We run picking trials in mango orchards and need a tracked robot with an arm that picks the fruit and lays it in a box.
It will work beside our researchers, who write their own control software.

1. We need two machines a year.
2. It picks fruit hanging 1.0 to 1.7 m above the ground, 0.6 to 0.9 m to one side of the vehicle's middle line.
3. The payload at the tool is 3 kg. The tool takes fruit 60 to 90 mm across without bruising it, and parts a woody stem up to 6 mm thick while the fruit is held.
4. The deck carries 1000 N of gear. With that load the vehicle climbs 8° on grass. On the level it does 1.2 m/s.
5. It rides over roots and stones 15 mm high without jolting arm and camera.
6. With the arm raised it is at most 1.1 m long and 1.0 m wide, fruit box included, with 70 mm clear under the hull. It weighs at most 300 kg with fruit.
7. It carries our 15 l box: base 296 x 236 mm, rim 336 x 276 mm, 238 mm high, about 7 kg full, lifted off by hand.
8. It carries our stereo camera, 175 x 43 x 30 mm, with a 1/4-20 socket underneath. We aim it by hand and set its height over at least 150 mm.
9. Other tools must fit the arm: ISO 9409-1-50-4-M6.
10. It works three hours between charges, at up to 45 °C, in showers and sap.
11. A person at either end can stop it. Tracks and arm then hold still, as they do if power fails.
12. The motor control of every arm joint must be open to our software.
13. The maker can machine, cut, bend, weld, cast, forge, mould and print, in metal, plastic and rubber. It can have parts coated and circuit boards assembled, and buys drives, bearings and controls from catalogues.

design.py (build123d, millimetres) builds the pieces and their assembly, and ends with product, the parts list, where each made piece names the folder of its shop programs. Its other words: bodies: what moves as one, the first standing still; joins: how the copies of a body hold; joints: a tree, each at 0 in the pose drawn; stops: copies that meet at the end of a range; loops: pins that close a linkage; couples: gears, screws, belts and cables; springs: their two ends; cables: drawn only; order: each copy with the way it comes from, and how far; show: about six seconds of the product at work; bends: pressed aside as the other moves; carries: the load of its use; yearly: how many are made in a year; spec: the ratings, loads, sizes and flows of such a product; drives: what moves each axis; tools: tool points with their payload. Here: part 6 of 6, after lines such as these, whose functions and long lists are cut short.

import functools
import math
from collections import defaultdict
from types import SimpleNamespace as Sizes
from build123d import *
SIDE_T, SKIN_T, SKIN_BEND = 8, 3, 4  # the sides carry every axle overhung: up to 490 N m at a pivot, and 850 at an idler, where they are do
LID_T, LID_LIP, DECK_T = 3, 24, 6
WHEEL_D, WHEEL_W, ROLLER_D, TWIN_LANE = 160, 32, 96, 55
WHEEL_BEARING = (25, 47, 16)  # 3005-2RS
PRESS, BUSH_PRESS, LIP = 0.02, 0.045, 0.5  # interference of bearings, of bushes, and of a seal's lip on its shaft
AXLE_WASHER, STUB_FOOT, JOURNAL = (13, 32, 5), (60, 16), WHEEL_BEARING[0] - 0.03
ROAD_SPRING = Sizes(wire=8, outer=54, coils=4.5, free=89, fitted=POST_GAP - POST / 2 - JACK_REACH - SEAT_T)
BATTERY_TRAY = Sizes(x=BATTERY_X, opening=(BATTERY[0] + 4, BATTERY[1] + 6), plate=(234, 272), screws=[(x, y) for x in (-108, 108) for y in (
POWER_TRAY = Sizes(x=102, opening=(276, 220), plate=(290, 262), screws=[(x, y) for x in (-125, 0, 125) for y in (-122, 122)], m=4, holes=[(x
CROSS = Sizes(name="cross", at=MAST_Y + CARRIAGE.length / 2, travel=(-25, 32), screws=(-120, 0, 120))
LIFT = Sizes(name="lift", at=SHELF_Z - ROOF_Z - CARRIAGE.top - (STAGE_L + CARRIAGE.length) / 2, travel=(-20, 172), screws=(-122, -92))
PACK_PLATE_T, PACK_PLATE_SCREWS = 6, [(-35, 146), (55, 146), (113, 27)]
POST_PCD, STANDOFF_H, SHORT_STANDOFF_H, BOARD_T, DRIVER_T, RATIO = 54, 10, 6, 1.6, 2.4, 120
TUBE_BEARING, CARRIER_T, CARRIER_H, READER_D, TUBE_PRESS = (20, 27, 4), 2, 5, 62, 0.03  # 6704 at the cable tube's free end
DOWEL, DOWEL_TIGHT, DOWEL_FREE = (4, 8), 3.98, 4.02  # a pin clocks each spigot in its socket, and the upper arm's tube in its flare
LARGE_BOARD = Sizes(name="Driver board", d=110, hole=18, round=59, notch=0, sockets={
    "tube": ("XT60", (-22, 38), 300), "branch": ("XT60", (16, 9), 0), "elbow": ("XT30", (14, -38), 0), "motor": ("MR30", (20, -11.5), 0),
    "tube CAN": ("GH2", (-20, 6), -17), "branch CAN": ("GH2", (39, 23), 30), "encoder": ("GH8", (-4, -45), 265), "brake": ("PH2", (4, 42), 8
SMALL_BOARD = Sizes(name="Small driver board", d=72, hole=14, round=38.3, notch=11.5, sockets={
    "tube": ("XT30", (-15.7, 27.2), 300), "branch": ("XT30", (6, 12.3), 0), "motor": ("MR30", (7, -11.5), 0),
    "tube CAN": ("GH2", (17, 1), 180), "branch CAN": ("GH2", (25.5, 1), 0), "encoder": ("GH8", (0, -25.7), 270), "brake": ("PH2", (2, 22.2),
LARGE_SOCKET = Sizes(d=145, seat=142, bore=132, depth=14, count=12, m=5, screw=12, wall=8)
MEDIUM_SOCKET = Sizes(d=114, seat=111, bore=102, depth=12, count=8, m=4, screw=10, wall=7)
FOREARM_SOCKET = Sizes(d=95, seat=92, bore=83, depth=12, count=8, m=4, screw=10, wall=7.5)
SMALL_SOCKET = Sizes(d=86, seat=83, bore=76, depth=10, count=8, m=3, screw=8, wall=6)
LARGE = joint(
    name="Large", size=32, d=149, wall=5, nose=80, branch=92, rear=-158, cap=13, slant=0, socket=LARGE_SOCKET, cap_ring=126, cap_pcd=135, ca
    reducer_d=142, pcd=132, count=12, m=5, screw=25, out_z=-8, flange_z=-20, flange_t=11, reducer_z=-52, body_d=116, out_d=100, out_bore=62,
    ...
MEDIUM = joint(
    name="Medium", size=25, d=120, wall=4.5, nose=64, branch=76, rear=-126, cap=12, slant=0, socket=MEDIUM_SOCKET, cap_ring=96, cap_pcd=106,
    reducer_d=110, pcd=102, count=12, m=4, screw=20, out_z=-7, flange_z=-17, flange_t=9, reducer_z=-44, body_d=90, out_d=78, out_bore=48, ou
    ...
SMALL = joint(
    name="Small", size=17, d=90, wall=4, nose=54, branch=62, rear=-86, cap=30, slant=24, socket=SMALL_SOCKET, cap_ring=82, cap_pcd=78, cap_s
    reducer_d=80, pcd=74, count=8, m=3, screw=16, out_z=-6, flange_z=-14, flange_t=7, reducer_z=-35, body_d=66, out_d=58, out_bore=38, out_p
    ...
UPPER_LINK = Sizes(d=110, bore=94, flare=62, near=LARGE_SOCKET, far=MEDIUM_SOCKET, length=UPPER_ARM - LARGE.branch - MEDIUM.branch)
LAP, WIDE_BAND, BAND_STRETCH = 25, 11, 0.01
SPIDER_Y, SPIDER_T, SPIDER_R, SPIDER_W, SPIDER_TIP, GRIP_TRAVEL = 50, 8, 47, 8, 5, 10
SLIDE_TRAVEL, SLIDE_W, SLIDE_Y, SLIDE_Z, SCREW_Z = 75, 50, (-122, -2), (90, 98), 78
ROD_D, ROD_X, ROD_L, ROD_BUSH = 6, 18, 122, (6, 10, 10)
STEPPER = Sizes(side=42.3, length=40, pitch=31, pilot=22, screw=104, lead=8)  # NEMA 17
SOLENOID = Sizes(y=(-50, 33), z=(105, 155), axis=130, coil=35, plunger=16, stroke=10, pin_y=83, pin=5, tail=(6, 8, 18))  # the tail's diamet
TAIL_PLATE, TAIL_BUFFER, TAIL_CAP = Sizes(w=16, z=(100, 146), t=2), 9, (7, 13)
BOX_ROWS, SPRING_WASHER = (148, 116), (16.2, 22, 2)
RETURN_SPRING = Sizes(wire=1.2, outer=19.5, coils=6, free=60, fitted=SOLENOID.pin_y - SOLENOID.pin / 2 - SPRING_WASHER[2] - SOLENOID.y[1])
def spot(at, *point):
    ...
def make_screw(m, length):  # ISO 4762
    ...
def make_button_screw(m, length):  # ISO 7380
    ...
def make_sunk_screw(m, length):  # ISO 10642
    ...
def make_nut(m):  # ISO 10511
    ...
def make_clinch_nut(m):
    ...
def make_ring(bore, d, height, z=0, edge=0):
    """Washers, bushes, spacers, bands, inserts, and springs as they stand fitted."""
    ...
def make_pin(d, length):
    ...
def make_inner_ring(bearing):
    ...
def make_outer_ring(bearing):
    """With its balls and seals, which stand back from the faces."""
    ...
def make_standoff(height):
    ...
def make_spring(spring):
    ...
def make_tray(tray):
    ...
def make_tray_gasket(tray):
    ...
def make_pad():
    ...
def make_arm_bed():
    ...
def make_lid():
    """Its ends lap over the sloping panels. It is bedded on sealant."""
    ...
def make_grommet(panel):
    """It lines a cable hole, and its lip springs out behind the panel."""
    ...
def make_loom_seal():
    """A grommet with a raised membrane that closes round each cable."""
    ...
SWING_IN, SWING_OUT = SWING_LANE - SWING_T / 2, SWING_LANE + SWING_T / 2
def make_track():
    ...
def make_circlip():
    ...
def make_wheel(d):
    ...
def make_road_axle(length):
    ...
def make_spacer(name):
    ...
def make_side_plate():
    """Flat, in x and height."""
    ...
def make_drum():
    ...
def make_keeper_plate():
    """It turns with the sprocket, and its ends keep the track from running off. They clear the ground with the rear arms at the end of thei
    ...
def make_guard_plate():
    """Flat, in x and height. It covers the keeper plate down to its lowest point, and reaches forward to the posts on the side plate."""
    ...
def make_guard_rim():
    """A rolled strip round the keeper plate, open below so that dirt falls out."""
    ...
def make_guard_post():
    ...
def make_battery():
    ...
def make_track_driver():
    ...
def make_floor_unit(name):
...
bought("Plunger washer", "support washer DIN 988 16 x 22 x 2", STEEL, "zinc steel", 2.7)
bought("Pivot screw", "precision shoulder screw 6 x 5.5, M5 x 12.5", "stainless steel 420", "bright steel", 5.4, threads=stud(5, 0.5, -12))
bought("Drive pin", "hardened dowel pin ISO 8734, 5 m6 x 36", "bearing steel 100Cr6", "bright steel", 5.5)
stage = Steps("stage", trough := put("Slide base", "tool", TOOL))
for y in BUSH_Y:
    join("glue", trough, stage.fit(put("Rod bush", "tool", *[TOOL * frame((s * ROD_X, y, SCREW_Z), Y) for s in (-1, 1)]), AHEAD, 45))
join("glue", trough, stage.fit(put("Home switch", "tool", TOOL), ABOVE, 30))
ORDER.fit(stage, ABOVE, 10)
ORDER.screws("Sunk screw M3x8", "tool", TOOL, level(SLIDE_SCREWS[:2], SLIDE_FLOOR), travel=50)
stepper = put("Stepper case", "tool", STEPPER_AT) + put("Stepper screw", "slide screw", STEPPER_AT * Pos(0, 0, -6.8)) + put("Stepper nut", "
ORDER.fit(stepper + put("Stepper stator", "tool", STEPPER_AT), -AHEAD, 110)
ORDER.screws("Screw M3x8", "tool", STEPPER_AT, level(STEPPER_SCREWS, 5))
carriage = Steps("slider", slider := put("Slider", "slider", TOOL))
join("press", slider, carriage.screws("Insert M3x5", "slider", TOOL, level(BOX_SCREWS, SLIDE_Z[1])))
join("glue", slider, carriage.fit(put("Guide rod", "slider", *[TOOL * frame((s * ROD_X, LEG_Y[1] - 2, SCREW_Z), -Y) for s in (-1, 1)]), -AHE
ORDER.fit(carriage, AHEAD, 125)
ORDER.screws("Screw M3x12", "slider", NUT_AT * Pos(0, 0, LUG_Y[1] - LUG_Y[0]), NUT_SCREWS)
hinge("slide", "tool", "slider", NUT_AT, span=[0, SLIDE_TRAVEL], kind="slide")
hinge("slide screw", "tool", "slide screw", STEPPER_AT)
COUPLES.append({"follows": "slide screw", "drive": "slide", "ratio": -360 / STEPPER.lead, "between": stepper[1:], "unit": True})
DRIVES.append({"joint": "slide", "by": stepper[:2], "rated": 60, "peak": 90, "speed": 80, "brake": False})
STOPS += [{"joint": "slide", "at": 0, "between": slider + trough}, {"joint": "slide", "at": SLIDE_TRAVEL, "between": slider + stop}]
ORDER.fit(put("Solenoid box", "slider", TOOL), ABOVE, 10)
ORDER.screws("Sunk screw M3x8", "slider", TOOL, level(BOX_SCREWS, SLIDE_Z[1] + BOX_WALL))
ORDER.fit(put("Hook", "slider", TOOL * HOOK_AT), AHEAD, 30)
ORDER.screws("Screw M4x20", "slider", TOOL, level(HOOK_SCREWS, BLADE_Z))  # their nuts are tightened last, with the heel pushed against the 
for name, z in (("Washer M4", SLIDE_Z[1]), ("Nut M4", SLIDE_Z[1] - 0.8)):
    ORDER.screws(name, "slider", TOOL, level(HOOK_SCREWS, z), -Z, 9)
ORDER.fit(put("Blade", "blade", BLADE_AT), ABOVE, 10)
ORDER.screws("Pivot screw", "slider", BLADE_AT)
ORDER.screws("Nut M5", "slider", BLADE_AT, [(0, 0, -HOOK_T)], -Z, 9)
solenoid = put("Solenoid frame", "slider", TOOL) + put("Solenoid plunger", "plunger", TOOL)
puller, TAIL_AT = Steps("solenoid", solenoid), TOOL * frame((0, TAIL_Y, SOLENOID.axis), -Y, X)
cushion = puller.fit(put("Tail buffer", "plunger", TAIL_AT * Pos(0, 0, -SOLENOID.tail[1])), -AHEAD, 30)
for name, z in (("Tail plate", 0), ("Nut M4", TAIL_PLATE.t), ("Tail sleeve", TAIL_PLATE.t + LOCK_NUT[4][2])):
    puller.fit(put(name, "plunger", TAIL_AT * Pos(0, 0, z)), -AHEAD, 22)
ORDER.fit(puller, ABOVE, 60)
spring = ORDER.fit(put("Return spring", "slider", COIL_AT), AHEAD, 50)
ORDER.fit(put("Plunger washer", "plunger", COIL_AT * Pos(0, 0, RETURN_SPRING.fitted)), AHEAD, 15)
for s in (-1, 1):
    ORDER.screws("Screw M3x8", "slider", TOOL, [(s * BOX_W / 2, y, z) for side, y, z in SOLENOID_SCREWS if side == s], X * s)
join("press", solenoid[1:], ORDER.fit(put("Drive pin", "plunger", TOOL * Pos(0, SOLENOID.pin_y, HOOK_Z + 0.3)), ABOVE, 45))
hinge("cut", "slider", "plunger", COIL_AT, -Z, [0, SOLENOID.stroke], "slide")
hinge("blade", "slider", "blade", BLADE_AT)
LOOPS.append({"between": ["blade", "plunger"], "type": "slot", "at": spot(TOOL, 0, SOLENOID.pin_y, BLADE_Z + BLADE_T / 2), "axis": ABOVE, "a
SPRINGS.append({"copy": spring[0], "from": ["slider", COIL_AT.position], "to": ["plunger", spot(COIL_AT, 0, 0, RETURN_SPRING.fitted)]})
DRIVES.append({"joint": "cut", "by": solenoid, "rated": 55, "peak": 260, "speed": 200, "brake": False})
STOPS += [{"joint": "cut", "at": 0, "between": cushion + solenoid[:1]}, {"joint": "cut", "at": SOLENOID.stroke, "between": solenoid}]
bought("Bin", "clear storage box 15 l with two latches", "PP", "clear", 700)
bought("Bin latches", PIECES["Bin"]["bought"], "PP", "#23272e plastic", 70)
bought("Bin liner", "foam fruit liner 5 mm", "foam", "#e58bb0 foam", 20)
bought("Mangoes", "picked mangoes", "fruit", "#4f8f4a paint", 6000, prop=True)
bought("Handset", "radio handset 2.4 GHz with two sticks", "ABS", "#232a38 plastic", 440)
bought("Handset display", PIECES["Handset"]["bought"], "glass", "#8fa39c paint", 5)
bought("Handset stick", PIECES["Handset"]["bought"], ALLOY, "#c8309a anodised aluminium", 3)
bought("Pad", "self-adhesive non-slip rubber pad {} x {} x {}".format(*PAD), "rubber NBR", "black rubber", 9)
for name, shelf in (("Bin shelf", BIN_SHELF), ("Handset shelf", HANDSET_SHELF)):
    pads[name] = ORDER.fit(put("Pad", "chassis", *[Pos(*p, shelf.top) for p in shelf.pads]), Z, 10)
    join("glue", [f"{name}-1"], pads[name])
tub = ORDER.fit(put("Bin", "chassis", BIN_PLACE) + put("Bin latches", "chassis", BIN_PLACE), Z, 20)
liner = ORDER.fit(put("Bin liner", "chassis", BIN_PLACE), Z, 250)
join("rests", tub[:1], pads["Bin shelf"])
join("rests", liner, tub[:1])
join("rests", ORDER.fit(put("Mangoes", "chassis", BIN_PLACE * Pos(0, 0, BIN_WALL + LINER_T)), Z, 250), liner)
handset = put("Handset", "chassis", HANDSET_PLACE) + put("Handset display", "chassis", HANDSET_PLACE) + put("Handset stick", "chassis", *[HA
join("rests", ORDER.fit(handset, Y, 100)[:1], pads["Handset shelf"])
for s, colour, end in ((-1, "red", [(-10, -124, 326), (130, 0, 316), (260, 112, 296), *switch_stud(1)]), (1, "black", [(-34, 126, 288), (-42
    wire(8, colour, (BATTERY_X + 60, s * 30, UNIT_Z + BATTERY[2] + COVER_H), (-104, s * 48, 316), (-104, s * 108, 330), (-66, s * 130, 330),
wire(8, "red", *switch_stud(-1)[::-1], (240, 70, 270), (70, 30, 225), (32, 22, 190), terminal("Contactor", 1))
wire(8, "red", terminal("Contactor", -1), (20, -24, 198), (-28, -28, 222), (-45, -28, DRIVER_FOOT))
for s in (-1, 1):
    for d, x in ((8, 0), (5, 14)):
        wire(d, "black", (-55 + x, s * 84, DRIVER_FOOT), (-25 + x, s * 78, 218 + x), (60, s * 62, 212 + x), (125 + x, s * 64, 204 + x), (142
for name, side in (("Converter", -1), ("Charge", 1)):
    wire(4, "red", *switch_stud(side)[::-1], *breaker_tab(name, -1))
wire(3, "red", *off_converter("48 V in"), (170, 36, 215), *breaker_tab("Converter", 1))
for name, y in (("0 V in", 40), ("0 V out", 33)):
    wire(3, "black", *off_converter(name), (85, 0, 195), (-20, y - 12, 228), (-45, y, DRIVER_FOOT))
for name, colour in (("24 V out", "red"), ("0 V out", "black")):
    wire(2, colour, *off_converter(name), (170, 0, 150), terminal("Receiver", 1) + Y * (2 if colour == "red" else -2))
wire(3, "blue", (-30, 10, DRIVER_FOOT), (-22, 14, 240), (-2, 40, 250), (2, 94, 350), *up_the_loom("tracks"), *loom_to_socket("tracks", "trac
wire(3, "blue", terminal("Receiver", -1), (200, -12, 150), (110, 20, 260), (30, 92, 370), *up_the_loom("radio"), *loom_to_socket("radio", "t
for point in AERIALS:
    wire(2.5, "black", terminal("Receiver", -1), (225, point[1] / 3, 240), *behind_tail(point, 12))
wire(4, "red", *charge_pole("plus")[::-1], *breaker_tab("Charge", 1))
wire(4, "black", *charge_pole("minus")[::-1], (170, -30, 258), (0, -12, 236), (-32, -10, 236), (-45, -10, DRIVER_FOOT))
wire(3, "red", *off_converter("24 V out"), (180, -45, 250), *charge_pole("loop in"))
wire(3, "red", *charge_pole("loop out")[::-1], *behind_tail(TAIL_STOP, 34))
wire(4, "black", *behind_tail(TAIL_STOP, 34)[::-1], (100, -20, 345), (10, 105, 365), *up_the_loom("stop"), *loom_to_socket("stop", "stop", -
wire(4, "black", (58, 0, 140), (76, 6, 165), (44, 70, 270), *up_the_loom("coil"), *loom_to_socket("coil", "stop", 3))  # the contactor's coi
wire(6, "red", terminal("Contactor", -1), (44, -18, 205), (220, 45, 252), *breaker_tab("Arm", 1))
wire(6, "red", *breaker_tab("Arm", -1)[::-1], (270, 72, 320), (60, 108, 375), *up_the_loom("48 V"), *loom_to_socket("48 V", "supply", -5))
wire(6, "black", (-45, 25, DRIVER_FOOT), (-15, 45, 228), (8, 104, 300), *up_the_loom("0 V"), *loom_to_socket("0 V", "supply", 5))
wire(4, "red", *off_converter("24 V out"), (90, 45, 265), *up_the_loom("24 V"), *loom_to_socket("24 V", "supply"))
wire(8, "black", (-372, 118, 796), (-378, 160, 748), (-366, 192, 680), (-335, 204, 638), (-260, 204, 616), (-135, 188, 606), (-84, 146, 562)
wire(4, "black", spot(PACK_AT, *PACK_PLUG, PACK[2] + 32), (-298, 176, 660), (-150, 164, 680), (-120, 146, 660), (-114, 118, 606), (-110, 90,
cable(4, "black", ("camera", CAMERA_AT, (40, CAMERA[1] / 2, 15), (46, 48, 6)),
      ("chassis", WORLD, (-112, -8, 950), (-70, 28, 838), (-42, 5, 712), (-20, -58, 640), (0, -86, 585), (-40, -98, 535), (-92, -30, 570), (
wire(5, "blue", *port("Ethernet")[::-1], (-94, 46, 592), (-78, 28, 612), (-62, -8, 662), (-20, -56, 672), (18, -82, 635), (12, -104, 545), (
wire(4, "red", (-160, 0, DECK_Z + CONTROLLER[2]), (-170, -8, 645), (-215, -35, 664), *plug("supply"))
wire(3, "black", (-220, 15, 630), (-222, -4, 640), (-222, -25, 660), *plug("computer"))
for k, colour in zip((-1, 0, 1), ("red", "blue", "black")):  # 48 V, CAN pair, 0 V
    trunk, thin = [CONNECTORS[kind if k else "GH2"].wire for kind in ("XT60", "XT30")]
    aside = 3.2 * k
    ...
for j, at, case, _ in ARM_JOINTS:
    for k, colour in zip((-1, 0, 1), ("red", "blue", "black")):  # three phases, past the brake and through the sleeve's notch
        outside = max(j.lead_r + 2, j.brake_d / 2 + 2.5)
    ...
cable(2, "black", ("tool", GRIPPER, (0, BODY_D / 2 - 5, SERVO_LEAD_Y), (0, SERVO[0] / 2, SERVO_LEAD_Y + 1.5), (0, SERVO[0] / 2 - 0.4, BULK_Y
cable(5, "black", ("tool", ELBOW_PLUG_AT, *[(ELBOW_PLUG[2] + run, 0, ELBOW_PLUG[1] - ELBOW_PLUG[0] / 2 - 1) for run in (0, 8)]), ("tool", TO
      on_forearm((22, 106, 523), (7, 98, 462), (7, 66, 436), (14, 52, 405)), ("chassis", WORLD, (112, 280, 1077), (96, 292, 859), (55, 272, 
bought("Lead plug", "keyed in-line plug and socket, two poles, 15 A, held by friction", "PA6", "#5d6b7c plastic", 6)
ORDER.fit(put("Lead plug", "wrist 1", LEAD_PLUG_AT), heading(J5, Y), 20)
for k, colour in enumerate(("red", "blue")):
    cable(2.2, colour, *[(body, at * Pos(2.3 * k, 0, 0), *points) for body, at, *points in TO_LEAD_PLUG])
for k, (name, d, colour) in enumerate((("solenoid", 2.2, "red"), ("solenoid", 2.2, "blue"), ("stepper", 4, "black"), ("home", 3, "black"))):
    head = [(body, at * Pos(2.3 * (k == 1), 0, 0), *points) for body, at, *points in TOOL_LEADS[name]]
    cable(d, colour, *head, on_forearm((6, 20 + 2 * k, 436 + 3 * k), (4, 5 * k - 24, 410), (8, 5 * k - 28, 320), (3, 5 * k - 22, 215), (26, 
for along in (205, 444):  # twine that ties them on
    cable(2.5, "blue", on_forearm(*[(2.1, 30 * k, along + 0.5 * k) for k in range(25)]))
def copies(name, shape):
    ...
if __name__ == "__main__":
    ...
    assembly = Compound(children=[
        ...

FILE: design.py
        *copies("Wheel", make_wheel(WHEEL_D)),  # Wheel
        *copies("Wheel bearing outer ring", make_outer_ring(WHEEL_BEARING)),  # Wheel bearing outer ring
        *copies("Wheel bearing inner ring", make_inner_ring(WHEEL_BEARING)),  # Wheel bearing inner ring
        *copies("Circlip", make_circlip()),  # Circlip
        *copies("Short spacer", make_spacer("Short spacer")),  # Short spacer
        *copies("Axle washer", make_ring(*AXLE_WASHER, edge=0.5)),  # Axle washer
        *copies("Screw M12x20", make_screw(12, 20)),  # Screw M12x20
        *copies("Road spring", make_spring(ROAD_SPRING)),  # Road spring
        *copies("Front pivot spacer", make_spacer("Front pivot spacer")),  # Front pivot spacer
        *copies("Single axle", make_road_axle(SWING_OUT + WHEEL_BEARING[2] / 2)),  # Single axle
        *copies("Outer pivot spacer", make_spacer("Outer pivot spacer")),  # Outer pivot spacer
        *copies("Drum", make_drum()),  # Drum
        *copies("Idler spacer", make_spacer("Idler spacer")),  # Idler spacer
        *copies("Top roller", make_wheel(ROLLER_D)),  # Top roller
        *copies("Track", make_track()),  # Track
        *copies("Side plate", make_side_plate()),  # Side plate
        *copies("Keeper plate", make_keeper_plate()),  # Keeper plate
        *copies("Guard plate", make_guard_plate()),  # Guard plate
        *copies("Guard rim", make_guard_rim()),  # Guard rim
        *copies("Guard post", make_guard_post()),  # Guard post
        *copies("Button screw M8x16", make_button_screw(8, 16)),  # Button screw M8x16
        *copies("Screw M8x130", make_screw(8, 130)),  # Screw M8x130
        *copies("Track driver", make_track_driver()),  # Track driver
        *copies("Button screw M5x10", make_button_screw(5, 10)),  # Button screw M5x10
        *copies("Aerial", make_aerial()),  # Aerial
        *copies("Nut M6", make_nut(6)),  # Nut M6
        *copies("Tail stop button", make_panel_button(40)),  # Tail stop button
        *copies("Switch nut", make_ring(22, 28, 4)),  # Switch nut
        *copies("Main switch", make_main_switch()),  # Main switch
        *copies("Charge breaker", make_breaker()),  # Charge breaker
        *copies("Converter breaker", make_breaker()),  # Converter breaker
        *copies("Arm breaker", make_breaker()),  # Arm breaker
        *copies("Breaker boot", make_breaker_boot()),  # Breaker boot
        *copies("Charge socket", make_charge_socket()),  # Charge socket
        *copies("Thin grommet", make_grommet(SKIN_T)),  # Thin grommet
        *copies("Arm bed", make_arm_bed()),  # Arm bed
        *copies("Sunk screw M8x25", make_sunk_screw(8, 25)),  # Sunk screw M8x25
        *copies("Lid", make_lid()),  # Lid
        *copies("Power tray", make_tray(POWER_TRAY)),  # Power tray
        *copies("Contactor", make_floor_unit("Contactor")),  # Contactor
        *copies("Converter", make_floor_unit("Converter")),  # Converter
        *copies("Receiver", make_floor_unit("Receiver")),  # Receiver
        *copies("Button screw M4x10", make_button_screw(4, 10)),  # Button screw M4x10
        *copies("Battery tray", make_tray(BATTERY_TRAY)),  # Battery tray
        *copies("Power tray gasket", make_tray_gasket(POWER_TRAY)),  # Power tray gasket
        *copies("Battery tray gasket", make_tray_gasket(BATTERY_TRAY)),  # Battery tray gasket
        *copies("Battery", make_battery()),  # Battery
        *copies("Button screw M6x12", make_button_screw(6, 12)),  # Button screw M6x12
        *copies("Deck", make_deck()),  # Deck
        *copies("Cabinet wall left", make_cabinet_wall()),  # Cabinet wall left
        *copies("Cabinet wall right", make_cabinet_wall(PACK_PLATE_SCREWS)),  # Cabinet wall right
        *copies("Cabinet roof", make_cabinet_roof()),  # Cabinet roof
        *copies("Cabinet back", make_cabinet_back()),  # Cabinet back
        *copies("Rain hood", make_rain_hood()),  # Rain hood
        *copies("Clinch nut M4", make_clinch_nut(4)),  # Clinch nut M4
        *copies("Lead gland", make_lead_gland()),  # Lead gland
        *copies("Gland nut", make_gland_nut()),  # Gland nut
        *copies("Pack plate", make_pack_plate()),  # Pack plate
        *copies("Sunk screw M6x12", make_sunk_screw(6, 12)),  # Sunk screw M6x12
        *copies("Screw M5x8", make_screw(5, 8)),  # Screw M5x8
        *copies("Power pack", make_power_pack()),  # Power pack
        *copies("Power pack top", make_power_pack_top()),  # Power pack top
        *copies("Screw M3x10", make_screw(3, 10)),  # Screw M3x10
        *copies("Pendant bracket", make_pendant_bracket()),  # Pendant bracket
        *copies("Pendant case", make_pendant_case()),  # Pendant case
        *copies("Pendant screen", make_pendant_screen()),  # Pendant screen
        *copies("Pendant keys", make_pendant_keys()),  # Pendant keys
        *copies("Pendant stop button", make_pendant_stop()),  # Pendant stop button
        *copies("Stage rail", make_stage_rail(CROSS)),  # Stage rail
        *copies("Stage mast", make_stage_rail(LIFT)),  # Stage mast
        *copies("Stage rack", make_stage_rack()),  # Stage rack
        *copies("Stage carriage", make_stage_carriage()),  # Stage carriage
        *copies("Stage knob", make_stage_knob()),  # Stage knob
        *copies("Stage clamp", make_stage_clamp()),  # Stage clamp
        *copies("Mast bracket", make_mast_bracket()),  # Mast bracket
        *copies("Camera shelf", make_camera_shelf()),  # Camera shelf
        *copies("Ball head", make_ball_head()),  # Ball head
        *copies("Ball stud", make_ball_stud()),  # Ball stud
        *copies("Ball knob", make_ball_knob()),  # Ball knob
        *copies("Button screw M6x16", make_button_screw(6, 16)),  # Button screw M6x16
        *copies("Camera case", make_camera_case()),  # Camera case
        *copies("Camera lenses", make_camera_lenses()),  # Camera lenses
        *copies("Front panel", make_front_panel()),  # Front panel
        *copies("Arm controller", make_controller()),  # Arm controller
        *copies("Computer", make_computer()),  # Computer
        *copies("Screw M4x10", make_screw(4, 10)),  # Screw M4x10
        *copies("Standoff", make_standoff(STANDOFF_H)),  # Standoff
        *copies("Tool board", make_tool_board()),  # Tool board
        *copies("Screw M3x6", make_screw(3, 6)),  # Screw M3x6
        *copies("Sunk screw M5x12", make_sunk_screw(5, 12)),  # Sunk screw M5x12
        *copies("Button screw M6x20", make_button_screw(6, 20)),  # Button screw M6x20
        *copies("Grommet", make_grommet(DECK_T + LID_T)),  # Grommet
        *copies("Loom seal", make_loom_seal()),  # Loom seal
        *copies("Base", make_base()),  # Base
        *copies("Screw M10x35", make_screw(10, 35)),  # Screw M10x35
        *copies("Large housing", make_housing(LARGE)),  # Large housing
        *copies("Large motor sleeve", make_motor_sleeve(LARGE)),  # Large motor sleeve
        *copies("Large bearing outer ring", make_outer_ring(LARGE.bearing)),  # Large bearing outer ring
        *copies("Large bearing inner ring", make_inner_ring(LARGE.bearing)),  # Large bearing inner ring
        *copies("Large stator", make_stator(LARGE)),  # Large stator
        *copies("Large rotor shaft", make_rotor_shaft(LARGE)),  # Large rotor shaft
        *copies("Large rotor", make_rotor(LARGE)),  # Large rotor
        *copies("Large wave generator", make_wave_generator(LARGE)),  # Large wave generator
        *copies("Large reducer output", make_reducer_output(LARGE)),  # Large reducer output
        *copies("Large reducer case", make_reducer_case(LARGE)),  # Large reducer case
        *copies("Screw M5x25", make_screw(5, 25)),  # Screw M5x25
        *copies("Screw M4x20", make_screw(4, 20)),  # Screw M4x20
        *copies("Large wave washer", make_wave_washer(LARGE)),  # Large wave washer
        *copies("Large lip seal", make_lip_seal(LARGE)),  # Large lip seal
        *copies("Large input seal", make_ring(LARGE.hub_d - LIP, *LARGE.seal, edge=0.5)),  # Large input seal
        *copies("Large output flange", make_output_flange(LARGE)),  # Large output flange
        *copies("Large cable tube", make_cable_tube(LARGE)),  # Large cable tube
        *copies("Screw M5x16", make_screw(5, 16)),  # Screw M5x16
        *copies("Large brake body", make_brake_body(LARGE)),  # Large brake body
        *copies("Large brake disc", make_brake_disc(LARGE)),  # Large brake disc
        *copies("Screw M4x25", make_screw(4, 25)),  # Screw M4x25
        *copies("Large motor ring", make_motor_ring(LARGE)),  # Large motor ring
        *copies("Large output ring", make_output_ring(LARGE)),  # Large output ring
        *copies("Encoder reader", make_encoder_reader()),  # Encoder reader
        *copies("Short standoff", make_standoff(SHORT_STANDOFF_H)),  # Short standoff
        *copies("Encoder carrier", make_encoder_carrier()),  # Encoder carrier
        *copies("Large heat bridge", make_heat_bridge(LARGE)),  # Large heat bridge
        *copies("Medium heat bridge", make_heat_bridge(MEDIUM)),  # Medium heat bridge
        *copies("Thermal pad", make_thermal_pad()),  # Thermal pad
        *copies("Tube bearing outer ring", make_outer_ring(TUBE_BEARING)),  # Tube bearing outer ring
        *copies("Tube bearing inner ring", make_inner_ring(TUBE_BEARING)),  # Tube bearing inner ring
        *copies("Driver board", make_driver_board(LARGE_BOARD)),  # Driver board
        *copies("Small driver board", make_driver_board(SMALL_BOARD)),  # Small driver board
        *copies("Trunk connector", make_connector("XT60")),  # Trunk connector
        *copies("Bus connector", make_connector("XT30")),  # Bus connector
        *copies("Motor connector", make_connector("MR30")),  # Motor connector
        *copies("CAN connector", make_connector("GH2")),  # CAN connector
        *copies("CAN terminator", make_connector("GH2")),  # CAN terminator
        *copies("Encoder connector", make_connector("GH8")),  # Encoder connector
        *copies("Brake connector", make_connector("PH2")),  # Brake connector
        *copies("Pin 4x8", make_pin(*DOWEL)),  # Pin 4x8
        *copies("Large gasket", make_gasket(LARGE)),  # Large gasket
        *copies("Large cap", make_cap(LARGE)),  # Large cap
        *copies("Screw M3x8", make_screw(3, 8)),  # Screw M3x8
        *copies("Large band", make_band(LARGE_SOCKET)),  # Large band

        *copies("Upper arm flare", make_flare(UPPER_LINK)),  # Upper arm flare
        *copies("Upper arm tube", make_tube(UPPER_LINK)),  # Upper arm tube
        *copies("Shoulder band", make_band(LARGE_SOCKET, WIDE_BAND)),  # Shoulder band
        *copies("Medium housing", make_housing(MEDIUM)),  # Medium housing
        *copies("Medium motor sleeve", make_motor_sleeve(MEDIUM)),  # Medium motor sleeve
        *copies("Medium bearing outer ring", make_outer_ring(MEDIUM.bearing)),  # Medium bearing outer ring
        *copies("Medium bearing inner ring", make_inner_ring(MEDIUM.bearing)),  # Medium bearing inner ring
        *copies("Medium stator", make_stator(MEDIUM)),  # Medium stator
        *copies("Medium rotor shaft", make_rotor_shaft(MEDIUM)),  # Medium rotor shaft
        *copies("Medium rotor", make_rotor(MEDIUM)),  # Medium rotor
        *copies("Medium wave generator", make_wave_generator(MEDIUM)),  # Medium wave generator
        *copies("Medium reducer output", make_reducer_output(MEDIUM)),  # Medium reducer output
        *copies("Medium reducer case", make_reducer_case(MEDIUM)),  # Medium reducer case
        *copies("Screw M3x16", make_screw(3, 16)),  # Screw M3x16
        *copies("Medium wave washer", make_wave_washer(MEDIUM)),  # Medium wave washer
        *copies("Medium lip seal", make_lip_seal(MEDIUM)),  # Medium lip seal
        *copies("Medium input seal", make_ring(MEDIUM.hub_d - LIP, *MEDIUM.seal, edge=0.5)),  # Medium input seal
        *copies("Medium output flange", make_output_flange(MEDIUM)),  # Medium output flange
        *copies("Medium cable tube", make_cable_tube(MEDIUM)),  # Medium cable tube
        *copies("Screw M4x14", make_screw(4, 14)),  # Screw M4x14
        *copies("Medium brake body", make_brake_body(MEDIUM)),  # Medium brake body
        *copies("Medium brake disc", make_brake_disc(MEDIUM)),  # Medium brake disc
        *copies("Medium motor ring", make_motor_ring(MEDIUM)),  # Medium motor ring
        *copies("Medium output ring", make_output_ring(MEDIUM)),  # Medium output ring
        *copies("Medium gasket", make_gasket(MEDIUM)),  # Medium gasket
        *copies("Medium cap", make_cap(MEDIUM)),  # Medium cap
        *copies("Sunk screw M4x10", make_sunk_screw(4, 10)),  # Sunk screw M4x10
        *copies("Medium band", make_band(MEDIUM_SOCKET)),  # Medium band
        *copies("Elbow", make_elbow()),  # Elbow
        *copies("Forearm tube", make_forearm()),  # Forearm tube
        *copies("Elbow band", make_band(FOREARM_SOCKET, WIDE_BAND)),  # Elbow band
        *copies("Small housing", make_housing(SMALL)),  # Small housing
        *copies("Small motor sleeve", make_motor_sleeve(SMALL)),  # Small motor sleeve
        *copies("Small bearing outer ring", make_outer_ring(SMALL.bearing)),  # Small bearing outer ring
        *copies("Small bearing inner ring", make_inner_ring(SMALL.bearing)),  # Small bearing inner ring
        *copies("Small stator", make_stator(SMALL)),  # Small stator
        *copies("Small rotor shaft", make_rotor_shaft(SMALL)),  # Small rotor shaft
        *copies("Small rotor", make_rotor(SMALL)),  # Small rotor
        *copies("Small wave generator", make_wave_generator(SMALL)),  # Small wave generator
        *copies("Small reducer output", make_reducer_output(SMALL)),  # Small reducer output
        *copies("Small reducer case", make_reducer_case(SMALL)),  # Small reducer case
        *copies("Screw M2.5x12", make_screw(2.5, 12)),  # Screw M2.5x12
        *copies("Small wave washer", make_wave_washer(SMALL)),  # Small wave washer
        *copies("Small lip seal", make_lip_seal(SMALL)),  # Small lip seal
        *copies("Small input seal", make_ring(SMALL.hub_d - LIP, *SMALL.seal, edge=0.5)),  # Small input seal
        *copies("Small output flange", make_output_flange(SMALL)),  # Small output flange
        *copies("Small cable tube", make_cable_tube(SMALL)),  # Small cable tube
        *copies("Screw M3x12", make_screw(3, 12)),  # Screw M3x12
        *copies("Small brake body", make_brake_body(SMALL)),  # Small brake body
        *copies("Small brake disc", make_brake_disc(SMALL)),  # Small brake disc
        *copies("Small motor ring", make_motor_ring(SMALL)),  # Small motor ring
        *copies("Small output ring", make_output_ring(SMALL)),  # Small output ring
        *copies("Small gasket", make_gasket(SMALL)),  # Small gasket
        *copies("Small cap", make_wrist_cap(SMALL)),  # Small cap
        *copies("Sunk screw M3x8", make_sunk_screw(3, 8)),  # Sunk screw M3x8
        *copies("Wrist band", make_band(SMALL_SOCKET)),  # Wrist band
        *copies("Small band", make_band(SMALL_SOCKET)),  # Small band
        *copies("Tool flange", make_tool_flange()),  # Tool flange
        *copies("Saddle", make_saddle()),  # Saddle
        *copies("Port plug", make_port_plug()),  # Port plug
        *copies("Insert M3x5", make_ring(3, 4, 5, -5)),  # Insert M3x5
        *copies("Adapter", make_adapter()),  # Adapter
        *copies("Key block", make_key_block()),  # Key block
        *copies("Sunk screw M3x14", make_sunk_screw(3, 14)),  # Sunk screw M3x14
        *copies("Lead socket", make_lead_socket()),  # Lead socket
        *copies("Elbow plug", make_elbow_plug()),  # Elbow plug
        *copies("Pin 6x12", make_pin(6, 12)),  # Pin 6x12
        *copies("Screw M6x12", make_screw(6, 12)),  # Screw M6x12
        *copies("Gripper body", make_gripper_body()),  # Gripper body
        *copies("Servo case", make_servo_case()),  # Servo case
        *copies("Servo screw", make_pin(8, 48)),  # Servo screw
        *copies("Servo nut", make_lead_nut()),  # Servo nut
        *copies("Spider", make_spider()),  # Spider
        *copies("Gripper nose", make_gripper_nose()),  # Gripper nose
        *copies("Screw M3x14", make_screw(3, 14)),  # Screw M3x14
        *copies("Finger link", make_finger_link()),  # Finger link
        *copies("Pin 3x12", make_pin(3, 12)),  # Pin 3x12
        *copies("Knuckle", make_knuckle()),  # Knuckle
        *copies("Finger", make_finger()),  # Finger
        *copies("Finger pad", make_finger_pad()),  # Finger pad
        *copies("Screw M3x25", make_screw(3, 25)),  # Screw M3x25
        *copies("Pin 3x24", make_pin(3, 24)),  # Pin 3x24
        *copies("Slide base", make_slide_base()),  # Slide base
        *copies("Rod bush", make_ring(ROD_D + 0.04, ROD_BUSH[1], ROD_BUSH[2], edge=0.3)),  # Rod bush
        *copies("Home switch", make_home_switch()),  # Home switch
        *copies("Stepper case", make_stepper_case()),  # Stepper case
        *copies("Stepper screw", make_pin(8, STEPPER.screw + 6.8)),  # Stepper screw
        *copies("Stepper nut", make_lead_nut()),  # Stepper nut
        *copies("Stepper stator", make_stepper_stator()),  # Stepper stator
        *copies("Slider", make_slider()),  # Slider
        *copies("Guide rod", make_pin(ROD_D, ROD_L)),  # Guide rod
        *copies("Solenoid box", make_solenoid_box()),  # Solenoid box
        *copies("Hook", make_hook()),  # Hook
        *copies("Washer M4", make_ring(4.3, 9, 0.8)),  # Washer M4
        *copies("Nut M4", make_nut(4)),  # Nut M4
        *copies("Blade", make_blade()),  # Blade
        *copies("Pivot screw", make_pivot_screw()),  # Pivot screw
        *copies("Nut M5", make_nut(5)),  # Nut M5
        *copies("Solenoid frame", make_solenoid_frame()),  # Solenoid frame
        *copies("Solenoid plunger", make_solenoid_plunger()),  # Solenoid plunger
        *copies("Tail buffer", make_ring(SOLENOID.tail[0], TAIL_BUFFER, SOLENOID.tail[1])),  # Tail buffer
        *copies("Tail plate", make_tail_plate()),  # Tail plate
        *copies("Tail sleeve", make_ring(4, *TAIL_CAP, edge=0.5)),  # Tail sleeve
        *copies("Return spring", make_spring(RETURN_SPRING)),  # Return spring
        *copies("Plunger washer", make_ring(*SPRING_WASHER)),  # Plunger washer
        *copies("Drive pin", make_pin(SOLENOID.pin, 36)),  # Drive pin
        *copies("Lead plug", make_lead_plug()),  # Lead plug
        *copies("Pad", make_pad()),  # Pad
        *copies("Bin", make_bin()),  # Bin
        *copies("Bin latches", make_bin_latches()),  # Bin latches
        *copies("Bin liner", make_bin_liner()),  # Bin liner
        *copies("Mangoes", make_mangoes()),  # Mangoes
        *copies("Handset", make_handset()),  # Handset
        *copies("Handset display", make_handset_display()),  # Handset display
        *copies("Handset stick", make_handset_stick()),  # Handset stick
    ])

product = {
    "name": "Tracked mango-picking robot",
    "yearly": 2,  # a research machine
    "pieces": PIECES, "bodies": BODIES, "joins": JOINS, "joints": JOINTS, "stops": STOPS, "loops": LOOPS, "couples": COUPLES, "springs": SPRINGS,
    "bends": BENDS, "drives": DRIVES, "cables": CABLES, "order": ORDER,
    "tools": [{"on": "Gripper nose-1", "at": spot(TOOL, 0, 175, 0), "payload_kg": 3}],
    "carries": [{"on": ["Deck-1"], "newtons": 1000}],
    "spec": {"grams": 255000, "volts": 48},
    "show": [
        {"move": {"left track": 360, "right track": 360}, "seconds": 1},
        {"move": {"J1": -12, "J2": 30, "J3": 5, "J4": -25, "J5": 12}, "seconds": 1.2},
        {"move": {"grip": GRIP_TRAVEL}, "seconds": 0.5},
        {"move": {"slide": SLIDE_TRAVEL}, "seconds": 0.6},
        {"move": {"cut": SOLENOID.stroke}, "seconds": 0.2},
        {"move": {"cut": 0, "slide": 0}, "seconds": 0.5},
        {"move": {"J1": -20, "J2": 55, "J3": 0, "J4": 35, "J5": 0, "J6": 45}, "seconds": 1.5},
        {"move": {"grip": 0}, "seconds": 0.5},
    ],
}
